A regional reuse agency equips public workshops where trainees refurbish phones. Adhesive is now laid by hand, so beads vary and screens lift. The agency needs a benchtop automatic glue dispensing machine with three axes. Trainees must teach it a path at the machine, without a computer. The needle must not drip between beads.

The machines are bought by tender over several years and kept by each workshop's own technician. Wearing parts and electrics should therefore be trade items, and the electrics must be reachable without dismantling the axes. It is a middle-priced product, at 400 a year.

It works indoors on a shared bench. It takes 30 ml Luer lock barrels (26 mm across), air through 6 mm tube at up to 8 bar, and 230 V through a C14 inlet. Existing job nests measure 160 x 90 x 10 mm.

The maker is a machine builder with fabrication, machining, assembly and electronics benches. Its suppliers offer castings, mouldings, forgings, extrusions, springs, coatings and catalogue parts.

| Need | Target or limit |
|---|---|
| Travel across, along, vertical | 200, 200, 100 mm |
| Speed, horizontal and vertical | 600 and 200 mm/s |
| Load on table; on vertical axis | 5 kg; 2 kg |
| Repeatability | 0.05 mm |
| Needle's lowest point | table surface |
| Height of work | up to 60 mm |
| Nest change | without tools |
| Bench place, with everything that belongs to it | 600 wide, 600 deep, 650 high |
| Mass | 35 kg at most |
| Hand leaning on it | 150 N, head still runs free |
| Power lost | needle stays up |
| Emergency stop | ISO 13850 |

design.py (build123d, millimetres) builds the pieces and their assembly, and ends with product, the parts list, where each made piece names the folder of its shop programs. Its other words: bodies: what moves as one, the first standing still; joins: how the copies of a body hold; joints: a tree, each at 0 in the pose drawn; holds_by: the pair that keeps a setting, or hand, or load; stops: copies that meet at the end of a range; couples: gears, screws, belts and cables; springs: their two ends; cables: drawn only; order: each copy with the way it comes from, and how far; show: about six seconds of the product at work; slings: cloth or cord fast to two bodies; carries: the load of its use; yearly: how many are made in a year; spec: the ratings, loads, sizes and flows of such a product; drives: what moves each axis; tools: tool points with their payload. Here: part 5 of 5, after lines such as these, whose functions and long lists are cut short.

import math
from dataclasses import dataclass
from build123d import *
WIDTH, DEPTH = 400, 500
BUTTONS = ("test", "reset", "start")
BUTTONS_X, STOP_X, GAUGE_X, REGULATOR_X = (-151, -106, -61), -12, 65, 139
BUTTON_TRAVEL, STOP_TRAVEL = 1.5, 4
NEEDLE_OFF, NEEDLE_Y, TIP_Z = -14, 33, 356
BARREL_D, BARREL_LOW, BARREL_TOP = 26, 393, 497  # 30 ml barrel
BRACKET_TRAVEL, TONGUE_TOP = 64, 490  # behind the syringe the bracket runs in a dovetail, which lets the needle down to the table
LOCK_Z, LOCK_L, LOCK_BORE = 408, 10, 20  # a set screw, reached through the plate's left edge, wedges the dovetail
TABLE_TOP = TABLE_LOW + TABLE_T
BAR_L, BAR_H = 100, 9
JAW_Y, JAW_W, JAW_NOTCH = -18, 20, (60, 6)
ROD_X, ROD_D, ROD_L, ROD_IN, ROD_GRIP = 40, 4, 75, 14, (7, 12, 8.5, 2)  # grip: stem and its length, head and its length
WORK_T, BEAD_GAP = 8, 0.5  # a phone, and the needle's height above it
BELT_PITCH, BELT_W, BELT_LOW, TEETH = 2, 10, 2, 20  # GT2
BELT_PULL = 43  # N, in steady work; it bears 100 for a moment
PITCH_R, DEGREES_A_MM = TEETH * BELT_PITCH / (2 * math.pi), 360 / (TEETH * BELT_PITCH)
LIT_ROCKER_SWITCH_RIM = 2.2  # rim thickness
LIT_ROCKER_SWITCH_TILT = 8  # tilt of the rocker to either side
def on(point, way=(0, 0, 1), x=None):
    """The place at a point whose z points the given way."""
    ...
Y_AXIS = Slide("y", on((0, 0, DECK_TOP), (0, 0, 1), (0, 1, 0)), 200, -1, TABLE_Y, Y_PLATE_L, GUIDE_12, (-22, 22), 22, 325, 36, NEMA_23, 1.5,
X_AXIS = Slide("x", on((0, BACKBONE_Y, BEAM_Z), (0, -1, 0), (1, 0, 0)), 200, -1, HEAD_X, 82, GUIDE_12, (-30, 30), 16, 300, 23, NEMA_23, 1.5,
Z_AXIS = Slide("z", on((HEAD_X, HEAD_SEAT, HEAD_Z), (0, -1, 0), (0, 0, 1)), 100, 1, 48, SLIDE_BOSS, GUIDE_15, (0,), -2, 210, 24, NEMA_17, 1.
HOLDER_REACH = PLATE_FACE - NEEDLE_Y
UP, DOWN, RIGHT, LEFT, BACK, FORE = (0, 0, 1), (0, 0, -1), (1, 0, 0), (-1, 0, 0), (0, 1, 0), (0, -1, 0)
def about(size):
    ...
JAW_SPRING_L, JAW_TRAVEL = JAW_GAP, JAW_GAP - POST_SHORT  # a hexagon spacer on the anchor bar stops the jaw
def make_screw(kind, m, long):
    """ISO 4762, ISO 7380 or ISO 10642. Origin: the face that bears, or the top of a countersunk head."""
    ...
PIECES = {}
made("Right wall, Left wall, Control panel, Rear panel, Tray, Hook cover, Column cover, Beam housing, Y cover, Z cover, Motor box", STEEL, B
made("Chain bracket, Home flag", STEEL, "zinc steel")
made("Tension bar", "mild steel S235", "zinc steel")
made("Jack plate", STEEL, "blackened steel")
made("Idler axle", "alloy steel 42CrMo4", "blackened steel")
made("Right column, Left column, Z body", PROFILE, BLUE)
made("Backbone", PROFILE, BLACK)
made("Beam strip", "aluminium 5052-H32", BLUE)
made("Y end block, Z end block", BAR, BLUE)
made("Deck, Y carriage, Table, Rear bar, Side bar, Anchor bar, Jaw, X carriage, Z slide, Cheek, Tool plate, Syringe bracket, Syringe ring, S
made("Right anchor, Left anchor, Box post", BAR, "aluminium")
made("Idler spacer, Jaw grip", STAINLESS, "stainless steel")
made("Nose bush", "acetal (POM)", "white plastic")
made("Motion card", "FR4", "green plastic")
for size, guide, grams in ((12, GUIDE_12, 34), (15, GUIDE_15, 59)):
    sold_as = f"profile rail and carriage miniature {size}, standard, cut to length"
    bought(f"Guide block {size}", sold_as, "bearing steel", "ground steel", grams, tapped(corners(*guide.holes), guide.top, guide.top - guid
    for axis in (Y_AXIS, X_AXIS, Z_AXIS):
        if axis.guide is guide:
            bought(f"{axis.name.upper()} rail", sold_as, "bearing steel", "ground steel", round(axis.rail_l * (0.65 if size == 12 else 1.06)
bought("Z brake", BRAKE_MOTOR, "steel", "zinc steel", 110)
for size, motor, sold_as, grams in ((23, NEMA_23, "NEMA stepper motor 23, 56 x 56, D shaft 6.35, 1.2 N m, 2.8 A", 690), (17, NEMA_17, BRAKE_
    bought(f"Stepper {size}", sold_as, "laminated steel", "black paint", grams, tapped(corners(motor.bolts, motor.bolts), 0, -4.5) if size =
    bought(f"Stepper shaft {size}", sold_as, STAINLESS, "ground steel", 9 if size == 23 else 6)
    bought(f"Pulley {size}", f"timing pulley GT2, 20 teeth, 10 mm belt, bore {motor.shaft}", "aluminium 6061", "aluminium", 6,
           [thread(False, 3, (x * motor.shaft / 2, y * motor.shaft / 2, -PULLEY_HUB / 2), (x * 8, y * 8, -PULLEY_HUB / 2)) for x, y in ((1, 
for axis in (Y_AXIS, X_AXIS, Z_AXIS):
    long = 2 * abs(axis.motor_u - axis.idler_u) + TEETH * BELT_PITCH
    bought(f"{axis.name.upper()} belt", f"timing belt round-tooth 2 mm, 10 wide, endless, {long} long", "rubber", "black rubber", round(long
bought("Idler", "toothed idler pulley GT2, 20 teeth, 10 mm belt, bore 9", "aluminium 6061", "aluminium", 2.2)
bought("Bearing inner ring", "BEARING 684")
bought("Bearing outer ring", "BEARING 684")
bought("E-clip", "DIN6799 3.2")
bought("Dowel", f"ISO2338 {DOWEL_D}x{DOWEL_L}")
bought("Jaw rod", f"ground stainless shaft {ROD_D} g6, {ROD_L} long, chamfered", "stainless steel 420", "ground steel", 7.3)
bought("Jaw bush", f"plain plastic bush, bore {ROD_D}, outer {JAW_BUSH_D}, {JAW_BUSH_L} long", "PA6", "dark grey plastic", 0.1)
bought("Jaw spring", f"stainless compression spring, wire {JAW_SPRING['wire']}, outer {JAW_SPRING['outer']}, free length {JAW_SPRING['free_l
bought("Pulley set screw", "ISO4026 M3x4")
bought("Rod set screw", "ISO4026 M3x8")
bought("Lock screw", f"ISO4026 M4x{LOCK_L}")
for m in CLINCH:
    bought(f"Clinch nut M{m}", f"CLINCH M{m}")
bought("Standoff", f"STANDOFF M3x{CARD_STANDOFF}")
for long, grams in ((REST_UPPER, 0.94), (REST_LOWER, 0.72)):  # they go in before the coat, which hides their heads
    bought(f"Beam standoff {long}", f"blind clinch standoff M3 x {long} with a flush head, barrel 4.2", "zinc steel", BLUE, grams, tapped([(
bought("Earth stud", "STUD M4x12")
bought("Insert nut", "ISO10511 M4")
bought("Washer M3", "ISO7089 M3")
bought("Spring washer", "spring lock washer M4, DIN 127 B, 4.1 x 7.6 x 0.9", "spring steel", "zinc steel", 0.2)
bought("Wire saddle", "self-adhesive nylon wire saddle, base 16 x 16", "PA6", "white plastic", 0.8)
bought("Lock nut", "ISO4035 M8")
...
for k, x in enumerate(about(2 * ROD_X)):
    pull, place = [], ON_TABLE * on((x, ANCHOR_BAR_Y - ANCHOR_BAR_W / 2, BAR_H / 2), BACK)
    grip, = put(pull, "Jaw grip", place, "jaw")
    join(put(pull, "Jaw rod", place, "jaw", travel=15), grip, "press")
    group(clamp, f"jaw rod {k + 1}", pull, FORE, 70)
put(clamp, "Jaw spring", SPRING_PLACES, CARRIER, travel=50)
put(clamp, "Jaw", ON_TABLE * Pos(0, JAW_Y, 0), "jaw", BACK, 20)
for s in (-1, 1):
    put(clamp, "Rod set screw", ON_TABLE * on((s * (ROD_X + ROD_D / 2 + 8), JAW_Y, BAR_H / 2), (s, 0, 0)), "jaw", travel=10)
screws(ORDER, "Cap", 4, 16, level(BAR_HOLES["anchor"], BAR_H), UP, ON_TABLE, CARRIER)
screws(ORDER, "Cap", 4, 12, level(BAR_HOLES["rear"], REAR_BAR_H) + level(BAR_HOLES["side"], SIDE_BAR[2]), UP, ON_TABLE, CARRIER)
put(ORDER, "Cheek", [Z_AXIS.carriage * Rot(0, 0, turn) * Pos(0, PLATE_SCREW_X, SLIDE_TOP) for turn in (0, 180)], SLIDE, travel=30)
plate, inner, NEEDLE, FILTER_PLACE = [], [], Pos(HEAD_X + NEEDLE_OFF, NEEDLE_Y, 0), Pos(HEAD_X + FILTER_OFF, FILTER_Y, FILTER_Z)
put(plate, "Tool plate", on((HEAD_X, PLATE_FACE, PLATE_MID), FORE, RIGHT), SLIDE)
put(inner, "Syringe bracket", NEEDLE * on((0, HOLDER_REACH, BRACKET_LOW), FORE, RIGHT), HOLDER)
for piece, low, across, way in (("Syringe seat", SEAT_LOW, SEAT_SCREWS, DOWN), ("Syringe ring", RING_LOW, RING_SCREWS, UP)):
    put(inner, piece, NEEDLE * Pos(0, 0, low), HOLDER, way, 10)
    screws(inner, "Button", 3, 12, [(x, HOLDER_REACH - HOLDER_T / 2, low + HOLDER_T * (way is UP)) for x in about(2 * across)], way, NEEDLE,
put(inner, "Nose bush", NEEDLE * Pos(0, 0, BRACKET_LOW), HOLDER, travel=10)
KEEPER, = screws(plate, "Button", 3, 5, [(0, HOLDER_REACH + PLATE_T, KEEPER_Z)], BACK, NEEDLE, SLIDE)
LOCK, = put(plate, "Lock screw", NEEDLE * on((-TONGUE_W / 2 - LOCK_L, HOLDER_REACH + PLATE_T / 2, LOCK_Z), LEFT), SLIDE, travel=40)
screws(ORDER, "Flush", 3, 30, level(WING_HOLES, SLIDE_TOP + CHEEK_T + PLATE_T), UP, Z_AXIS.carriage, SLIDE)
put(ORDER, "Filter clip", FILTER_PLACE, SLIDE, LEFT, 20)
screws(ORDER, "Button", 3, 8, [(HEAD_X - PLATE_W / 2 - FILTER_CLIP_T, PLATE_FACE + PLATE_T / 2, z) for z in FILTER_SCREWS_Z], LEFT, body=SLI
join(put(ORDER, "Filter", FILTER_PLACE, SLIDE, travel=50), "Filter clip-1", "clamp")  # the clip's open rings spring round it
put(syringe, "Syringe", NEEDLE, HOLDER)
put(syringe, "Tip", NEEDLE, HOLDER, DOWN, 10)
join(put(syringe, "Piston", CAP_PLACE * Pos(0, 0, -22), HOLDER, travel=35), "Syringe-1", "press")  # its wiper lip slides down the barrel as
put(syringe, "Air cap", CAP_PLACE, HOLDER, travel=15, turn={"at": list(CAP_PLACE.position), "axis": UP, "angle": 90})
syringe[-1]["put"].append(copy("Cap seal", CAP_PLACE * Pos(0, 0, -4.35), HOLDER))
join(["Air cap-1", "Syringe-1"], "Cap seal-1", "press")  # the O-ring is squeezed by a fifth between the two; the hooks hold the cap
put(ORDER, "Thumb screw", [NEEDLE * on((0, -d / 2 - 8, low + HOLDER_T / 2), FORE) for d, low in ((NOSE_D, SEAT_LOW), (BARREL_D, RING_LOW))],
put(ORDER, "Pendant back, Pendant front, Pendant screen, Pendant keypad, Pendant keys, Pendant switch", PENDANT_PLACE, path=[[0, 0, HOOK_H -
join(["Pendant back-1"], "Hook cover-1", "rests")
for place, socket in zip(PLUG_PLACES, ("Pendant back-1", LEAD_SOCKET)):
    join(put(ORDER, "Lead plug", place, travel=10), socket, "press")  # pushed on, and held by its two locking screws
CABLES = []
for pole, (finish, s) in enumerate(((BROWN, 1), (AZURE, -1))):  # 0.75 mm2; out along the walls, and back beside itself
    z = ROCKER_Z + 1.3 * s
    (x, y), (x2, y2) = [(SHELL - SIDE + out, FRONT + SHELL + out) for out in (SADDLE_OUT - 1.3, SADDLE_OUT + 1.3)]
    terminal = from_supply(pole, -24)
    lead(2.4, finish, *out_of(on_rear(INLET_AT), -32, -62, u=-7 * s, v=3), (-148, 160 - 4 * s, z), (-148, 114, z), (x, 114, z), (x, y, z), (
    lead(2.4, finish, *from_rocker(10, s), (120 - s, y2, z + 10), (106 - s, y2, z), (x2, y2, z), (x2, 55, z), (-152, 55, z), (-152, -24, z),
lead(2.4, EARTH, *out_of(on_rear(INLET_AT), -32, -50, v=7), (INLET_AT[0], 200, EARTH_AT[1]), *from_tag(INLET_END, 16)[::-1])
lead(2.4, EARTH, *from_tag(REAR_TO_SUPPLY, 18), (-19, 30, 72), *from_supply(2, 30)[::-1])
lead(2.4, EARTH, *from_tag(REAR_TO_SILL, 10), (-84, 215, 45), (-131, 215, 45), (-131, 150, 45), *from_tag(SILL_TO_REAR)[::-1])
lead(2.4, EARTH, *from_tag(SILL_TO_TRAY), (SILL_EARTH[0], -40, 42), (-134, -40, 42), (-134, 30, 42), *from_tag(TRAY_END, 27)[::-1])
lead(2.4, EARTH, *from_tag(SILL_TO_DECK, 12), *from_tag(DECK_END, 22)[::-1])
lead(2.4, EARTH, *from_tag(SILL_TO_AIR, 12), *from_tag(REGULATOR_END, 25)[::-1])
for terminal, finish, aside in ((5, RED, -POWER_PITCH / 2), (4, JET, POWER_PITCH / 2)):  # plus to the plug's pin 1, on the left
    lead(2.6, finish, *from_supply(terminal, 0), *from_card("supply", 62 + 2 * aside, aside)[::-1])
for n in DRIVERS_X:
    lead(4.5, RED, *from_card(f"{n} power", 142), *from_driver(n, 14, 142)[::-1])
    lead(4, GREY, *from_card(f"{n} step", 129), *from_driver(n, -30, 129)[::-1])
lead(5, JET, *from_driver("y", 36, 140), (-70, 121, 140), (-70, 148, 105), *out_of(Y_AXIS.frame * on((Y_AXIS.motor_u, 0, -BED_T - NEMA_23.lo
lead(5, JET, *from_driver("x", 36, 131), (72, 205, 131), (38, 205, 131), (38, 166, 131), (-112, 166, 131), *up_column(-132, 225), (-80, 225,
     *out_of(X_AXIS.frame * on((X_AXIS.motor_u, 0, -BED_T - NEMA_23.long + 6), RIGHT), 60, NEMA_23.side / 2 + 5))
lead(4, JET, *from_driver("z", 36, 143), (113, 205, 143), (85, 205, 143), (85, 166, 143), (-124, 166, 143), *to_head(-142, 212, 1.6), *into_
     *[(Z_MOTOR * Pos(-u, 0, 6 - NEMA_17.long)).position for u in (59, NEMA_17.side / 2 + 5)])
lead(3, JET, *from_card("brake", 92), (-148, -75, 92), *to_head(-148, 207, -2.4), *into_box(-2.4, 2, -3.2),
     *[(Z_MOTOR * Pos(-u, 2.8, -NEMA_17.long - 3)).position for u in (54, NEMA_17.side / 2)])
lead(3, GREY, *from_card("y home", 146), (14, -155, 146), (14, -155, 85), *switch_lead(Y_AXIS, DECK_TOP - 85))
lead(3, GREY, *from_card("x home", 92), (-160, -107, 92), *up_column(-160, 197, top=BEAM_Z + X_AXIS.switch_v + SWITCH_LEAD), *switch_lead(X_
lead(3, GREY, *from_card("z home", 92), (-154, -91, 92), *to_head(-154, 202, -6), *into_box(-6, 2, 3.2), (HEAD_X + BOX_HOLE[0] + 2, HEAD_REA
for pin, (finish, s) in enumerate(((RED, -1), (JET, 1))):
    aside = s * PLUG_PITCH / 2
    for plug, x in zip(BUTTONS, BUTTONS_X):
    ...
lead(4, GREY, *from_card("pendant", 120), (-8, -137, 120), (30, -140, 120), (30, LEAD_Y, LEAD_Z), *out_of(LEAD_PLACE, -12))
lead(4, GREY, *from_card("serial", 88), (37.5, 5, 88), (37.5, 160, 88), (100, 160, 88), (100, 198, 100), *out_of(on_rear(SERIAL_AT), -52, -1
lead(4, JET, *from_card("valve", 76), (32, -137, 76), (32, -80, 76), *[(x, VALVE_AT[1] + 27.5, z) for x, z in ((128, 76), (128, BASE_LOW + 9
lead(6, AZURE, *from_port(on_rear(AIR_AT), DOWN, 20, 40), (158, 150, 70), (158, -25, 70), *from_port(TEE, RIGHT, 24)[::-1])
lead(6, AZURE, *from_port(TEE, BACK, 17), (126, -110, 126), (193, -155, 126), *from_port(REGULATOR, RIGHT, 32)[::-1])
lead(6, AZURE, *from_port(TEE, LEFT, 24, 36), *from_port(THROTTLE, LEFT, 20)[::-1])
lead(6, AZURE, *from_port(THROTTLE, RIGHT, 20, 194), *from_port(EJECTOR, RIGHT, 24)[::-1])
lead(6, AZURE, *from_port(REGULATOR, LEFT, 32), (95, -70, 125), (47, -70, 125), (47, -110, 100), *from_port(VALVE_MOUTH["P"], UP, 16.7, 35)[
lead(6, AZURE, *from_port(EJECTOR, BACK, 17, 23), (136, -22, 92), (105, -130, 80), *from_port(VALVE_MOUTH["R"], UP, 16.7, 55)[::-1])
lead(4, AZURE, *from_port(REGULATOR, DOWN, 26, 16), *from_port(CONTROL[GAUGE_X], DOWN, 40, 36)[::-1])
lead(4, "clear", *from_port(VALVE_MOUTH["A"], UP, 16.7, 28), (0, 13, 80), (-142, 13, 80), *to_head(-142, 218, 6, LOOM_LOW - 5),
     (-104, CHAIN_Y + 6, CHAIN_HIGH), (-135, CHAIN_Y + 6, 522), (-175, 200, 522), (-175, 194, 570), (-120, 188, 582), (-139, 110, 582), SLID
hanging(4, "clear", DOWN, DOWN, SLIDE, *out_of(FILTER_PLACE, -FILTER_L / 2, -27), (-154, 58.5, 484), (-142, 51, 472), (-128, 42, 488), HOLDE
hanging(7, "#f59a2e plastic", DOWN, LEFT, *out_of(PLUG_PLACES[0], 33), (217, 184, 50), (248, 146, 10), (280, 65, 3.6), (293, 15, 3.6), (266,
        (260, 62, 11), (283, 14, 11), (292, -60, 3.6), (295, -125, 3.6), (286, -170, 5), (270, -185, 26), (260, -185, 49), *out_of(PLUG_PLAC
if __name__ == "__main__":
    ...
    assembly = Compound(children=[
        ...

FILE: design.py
        *placed("Button screw M4x6", make_screw("Button", 4, 6)),  # Button screw M4x6
        *placed("Button screw M4x8", make_screw("Button", 4, 8)),  # Button screw M4x8
        *placed("Button screw M4x10", make_screw("Button", 4, 10)),  # Button screw M4x10
        *placed("Button screw M4x35", make_screw("Button", 4, 35)),  # Button screw M4x35
        *placed("Cap screw M3x6", make_screw("Cap", 3, 6)),  # Cap screw M3x6
        *placed("Cap screw M3x8", make_screw("Cap", 3, 8)),  # Cap screw M3x8
        *placed("Cap screw M3x10", make_screw("Cap", 3, 10)),  # Cap screw M3x10
        *placed("Cap screw M3x12", make_screw("Cap", 3, 12)),  # Cap screw M3x12
        *placed("Cap screw M3x16", make_screw("Cap", 3, 16)),  # Cap screw M3x16
        *placed("Cap screw M3x20", make_screw("Cap", 3, 20)),  # Cap screw M3x20
        *placed("Cap screw M3x22", make_screw("Cap", 3, 22)),  # Cap screw M3x22
        *placed("Cap screw M3x25", make_screw("Cap", 3, 25)),  # Cap screw M3x25
        *placed("Cap screw M4x12", make_screw("Cap", 4, 12)),  # Cap screw M4x12
        *placed("Cap screw M4x16", make_screw("Cap", 4, 16)),  # Cap screw M4x16
        *placed("Cap screw M4x25", make_screw("Cap", 4, 25)),  # Cap screw M4x25
        *placed("Cap screw M5x10", make_screw("Cap", 5, 10)),  # Cap screw M5x10
        *placed("Cap screw M5x16", make_screw("Cap", 5, 16)),  # Cap screw M5x16
        *placed("Cap screw M5x35", make_screw("Cap", 5, 35)),  # Cap screw M5x35
        *placed("Flush screw M3x6", make_screw("Flush", 3, 6)),  # Flush screw M3x6
        *placed("Flush screw M3x8", make_screw("Flush", 3, 8)),  # Flush screw M3x8
        *placed("Flush screw M3x12", make_screw("Flush", 3, 12)),  # Flush screw M3x12
        *placed("Flush screw M3x14", make_screw("Flush", 3, 14)),  # Flush screw M3x14
        *placed("Flush screw M3x16", make_screw("Flush", 3, 16)),  # Flush screw M3x16
        *placed("Flush screw M3x30", make_screw("Flush", 3, 30)),  # Flush screw M3x30
        *placed("Flush screw M4x10", make_screw("Flush", 4, 10)),  # Flush screw M4x10
        *placed("Flush screw M4x16", make_screw("Flush", 4, 16)),  # Flush screw M4x16
    ])

AXES = (Y_AXIS, X_AXIS, Z_AXIS)


def spot(place, u=0, v=0, w=0):
    return [round(c, 2) for c in (place * Pos(u, v, w)).position]


def control(name, kind, place, reach, holds_by):
    """The moving part of a bought unit on the panel."""
    return {"name": name, "type": kind, "on": "frame", "moves": name, "at": spot(place), "axis": way_of(place * on((0, 0, 0), DOWN)), "range": reach, "holds_by": holds_by}


JAW_SEATS = [[spot(ON_TABLE, x, y, BAR_H / 2) for y in (JAW_Y - JAW_W / 2 - JAW_SPRING_L, JAW_Y - JAW_W / 2)] for x in about(2 * ROD_X)]
NEEDLE_SET = TABLE_TOP + WORK_T + BEAD_GAP - (TIP_Z - Z_AXIS.stroke)
product = {
    "name": "TBK-benchtop glue dispensing robot",
    "yearly": 400,
    "pieces": PIECES,

    "bodies": BODIES,
    "joins": JOINS,
    "joints": [
        *[{"name": a.name, "type": "slide", "on": DRIVE[a.name]["on"], "moves": f"{a.name} carriage", "at": spot(a.carriage, 0, a.rails[0], a.guide.high), "axis": way_of(a.frame * on((0, 0, 0), RIGHT)), "range": sorted(STOPS[a.name])} for a in AXES],
        *[{"name": f"{a.name} {wheel}", "type": "hinge", "on": DRIVE[a.name]["on"], "moves": f"{a.name} {wheel}", "at": spot(a.frame, u, a.belt_v, BELT_LOW + BELT_W / 2), "axis": way_of(a.frame)}
          for a in AXES for wheel, u in (("rotor", a.motor_u), ("idler", a.idler_u))],
        {"name": "needle height", "type": "slide", "on": SLIDE, "moves": HOLDER, "at": spot(NEEDLE, 0, HOLDER_REACH, LOCK_Z), "axis": UP, "range": [-BRACKET_TRAVEL, 0], "holds_by": [LOCK, "Syringe bracket-1"]},
        {"name": "jaw", "type": "slide", "on": CARRIER, "moves": "jaw", "at": JAW_SEATS[0][0], "axis": FORE, "range": [0, JAW_TRAVEL]},
        *[control(f"{name} button", "slide", CONTROL[x], [0, BUTTON_TRAVEL], [f"Button-{k + 1}", f"Button body-{k + 1}"]) for k, (name, x) in enumerate(zip(BUTTONS, BUTTONS_X))],
        control("stop button", "slide", CONTROL[STOP_X], [0, STOP_TRAVEL], ["Stop button-1", "Stop body-1"]),
        control("pointer", "hinge", CONTROL[GAUGE_X], [-75, 195], "load"),
        control("regulator knob", "hinge", CONTROL[REGULATOR_X], [-720, 1800], ["Regulator knob-1", "Regulator-1"]),
        control("throttle knob", "hinge", THROTTLE_PLACE, [-2160, 720], ["Throttle knob-1", "Throttle-1"]),  # it also rises on its thread
        control("rocker", "hinge", ROCKER_PLACE * on((0, 0, LIT_ROCKER_SWITCH_RIM / 2), FORE), [0, 2 * LIT_ROCKER_SWITCH_TILT], ["Mains rocker-1", "Mains switch-1"]),
    ],
    "stops": [*[{"joint": a.name, "at": end, "between": [DRIVE[a.name]["carriage"], name]} for a in AXES for end, name in STOPS[a.name].items()],
              *[{"joint": "needle height", "at": end, "between": ["Syringe bracket-1", KEEPER]} for end in (-BRACKET_TRAVEL, 0)],
              {"joint": "jaw", "at": 0, "between": ["Jaw grip-1", "Anchor bar-1"]}, {"joint": "jaw", "at": JAW_TRAVEL, "between": ["Jaw-1", JAW_STOP]}],
    "couples": [couple for a in AXES for d in [DRIVE[a.name]] for couple in (
        {"follows": f"{a.name} rotor", "drive": a.name, "ratio": -a.side * DEGREES_A_MM, "between": [d["pulley"], d["comb"]], "belt": d["belt"]},
        {"follows": f"{a.name} idler", "drive": f"{a.name} rotor", "between": [d["idler"], d["pulley"]], "belt": d["belt"]})],
    # Rated: half the pull at which the motor slips at its driver's current, and no more than the belt bears; peak: that pull, and no more than 0.7 of the motor's full torque. 4000 steps a turn
    # Without power the Z brake holds 63 N at the pulley; slide and payload weigh 31 N
    "drives": [{"joint": a.name, "by": [DRIVE[a.name]["case"], DRIVE[a.name]["shaft"]], "rated": min(round(0.5 * a.stall), BELT_PULL),
                "peak": min(math.floor(a.stall), round(0.7 * a.motor.torque / PITCH_R)), "speed": speed, "brake": a is Z_AXIS} for a, speed in zip(AXES, (600, 600, 200))],
    "tools": [{"on": "Tip-1", "at": spot(NEEDLE, w=TIP_Z), "payload_kg": 2}, {"on": "Table-1", "at": spot(ON_TABLE), "payload_kg": 5}],
    "springs": [{"copy": f"Jaw spring-{k + 1}", "from": [CARRIER, a], "to": ["jaw", b]} for k, (a, b) in enumerate(JAW_SEATS)],
    "slings": [["Drag chain-1", "frame", HEAD]],  # its stiff links roll from one run to the other
    "cables": CABLES,
    "order": ORDER,
    "carries": [{"on": ["Table-1"], "newtons": 50}],
    "show": [{"move": {"needle height": NEEDLE_SET}, "seconds": 0.5},
             {"move": {"x": 26, "y": 49}, "seconds": 0.6}, {"move": {"z": -100}, "seconds": 0.7},
             {"move": {"x": 170}, "seconds": 0.9, "steady": True}, {"move": {"y": 111}, "seconds": 0.4, "steady": True},
             {"move": {"x": 26}, "seconds": 0.9, "steady": True}, {"move": {"y": 49}, "seconds": 0.4, "steady": True},
             {"move": {"z": 0}, "seconds": 0.7}, {"move": {"y": 200}, "seconds": 0.5}, {"move": {"x": 0, "y": 0, "needle height": 0}, "seconds": 0.7}],
    "spec": {"grams": 30000, "size": [None, DEPTH, None], "volts": 230, "watts": 150,
             "flows": [{"of": "glue", "bar": 8, "in": spot(NEEDLE, w=BARREL_LOW + 20), "out": spot(NEEDLE, w=TIP_Z + 2), "bore": 0.5}]},
}
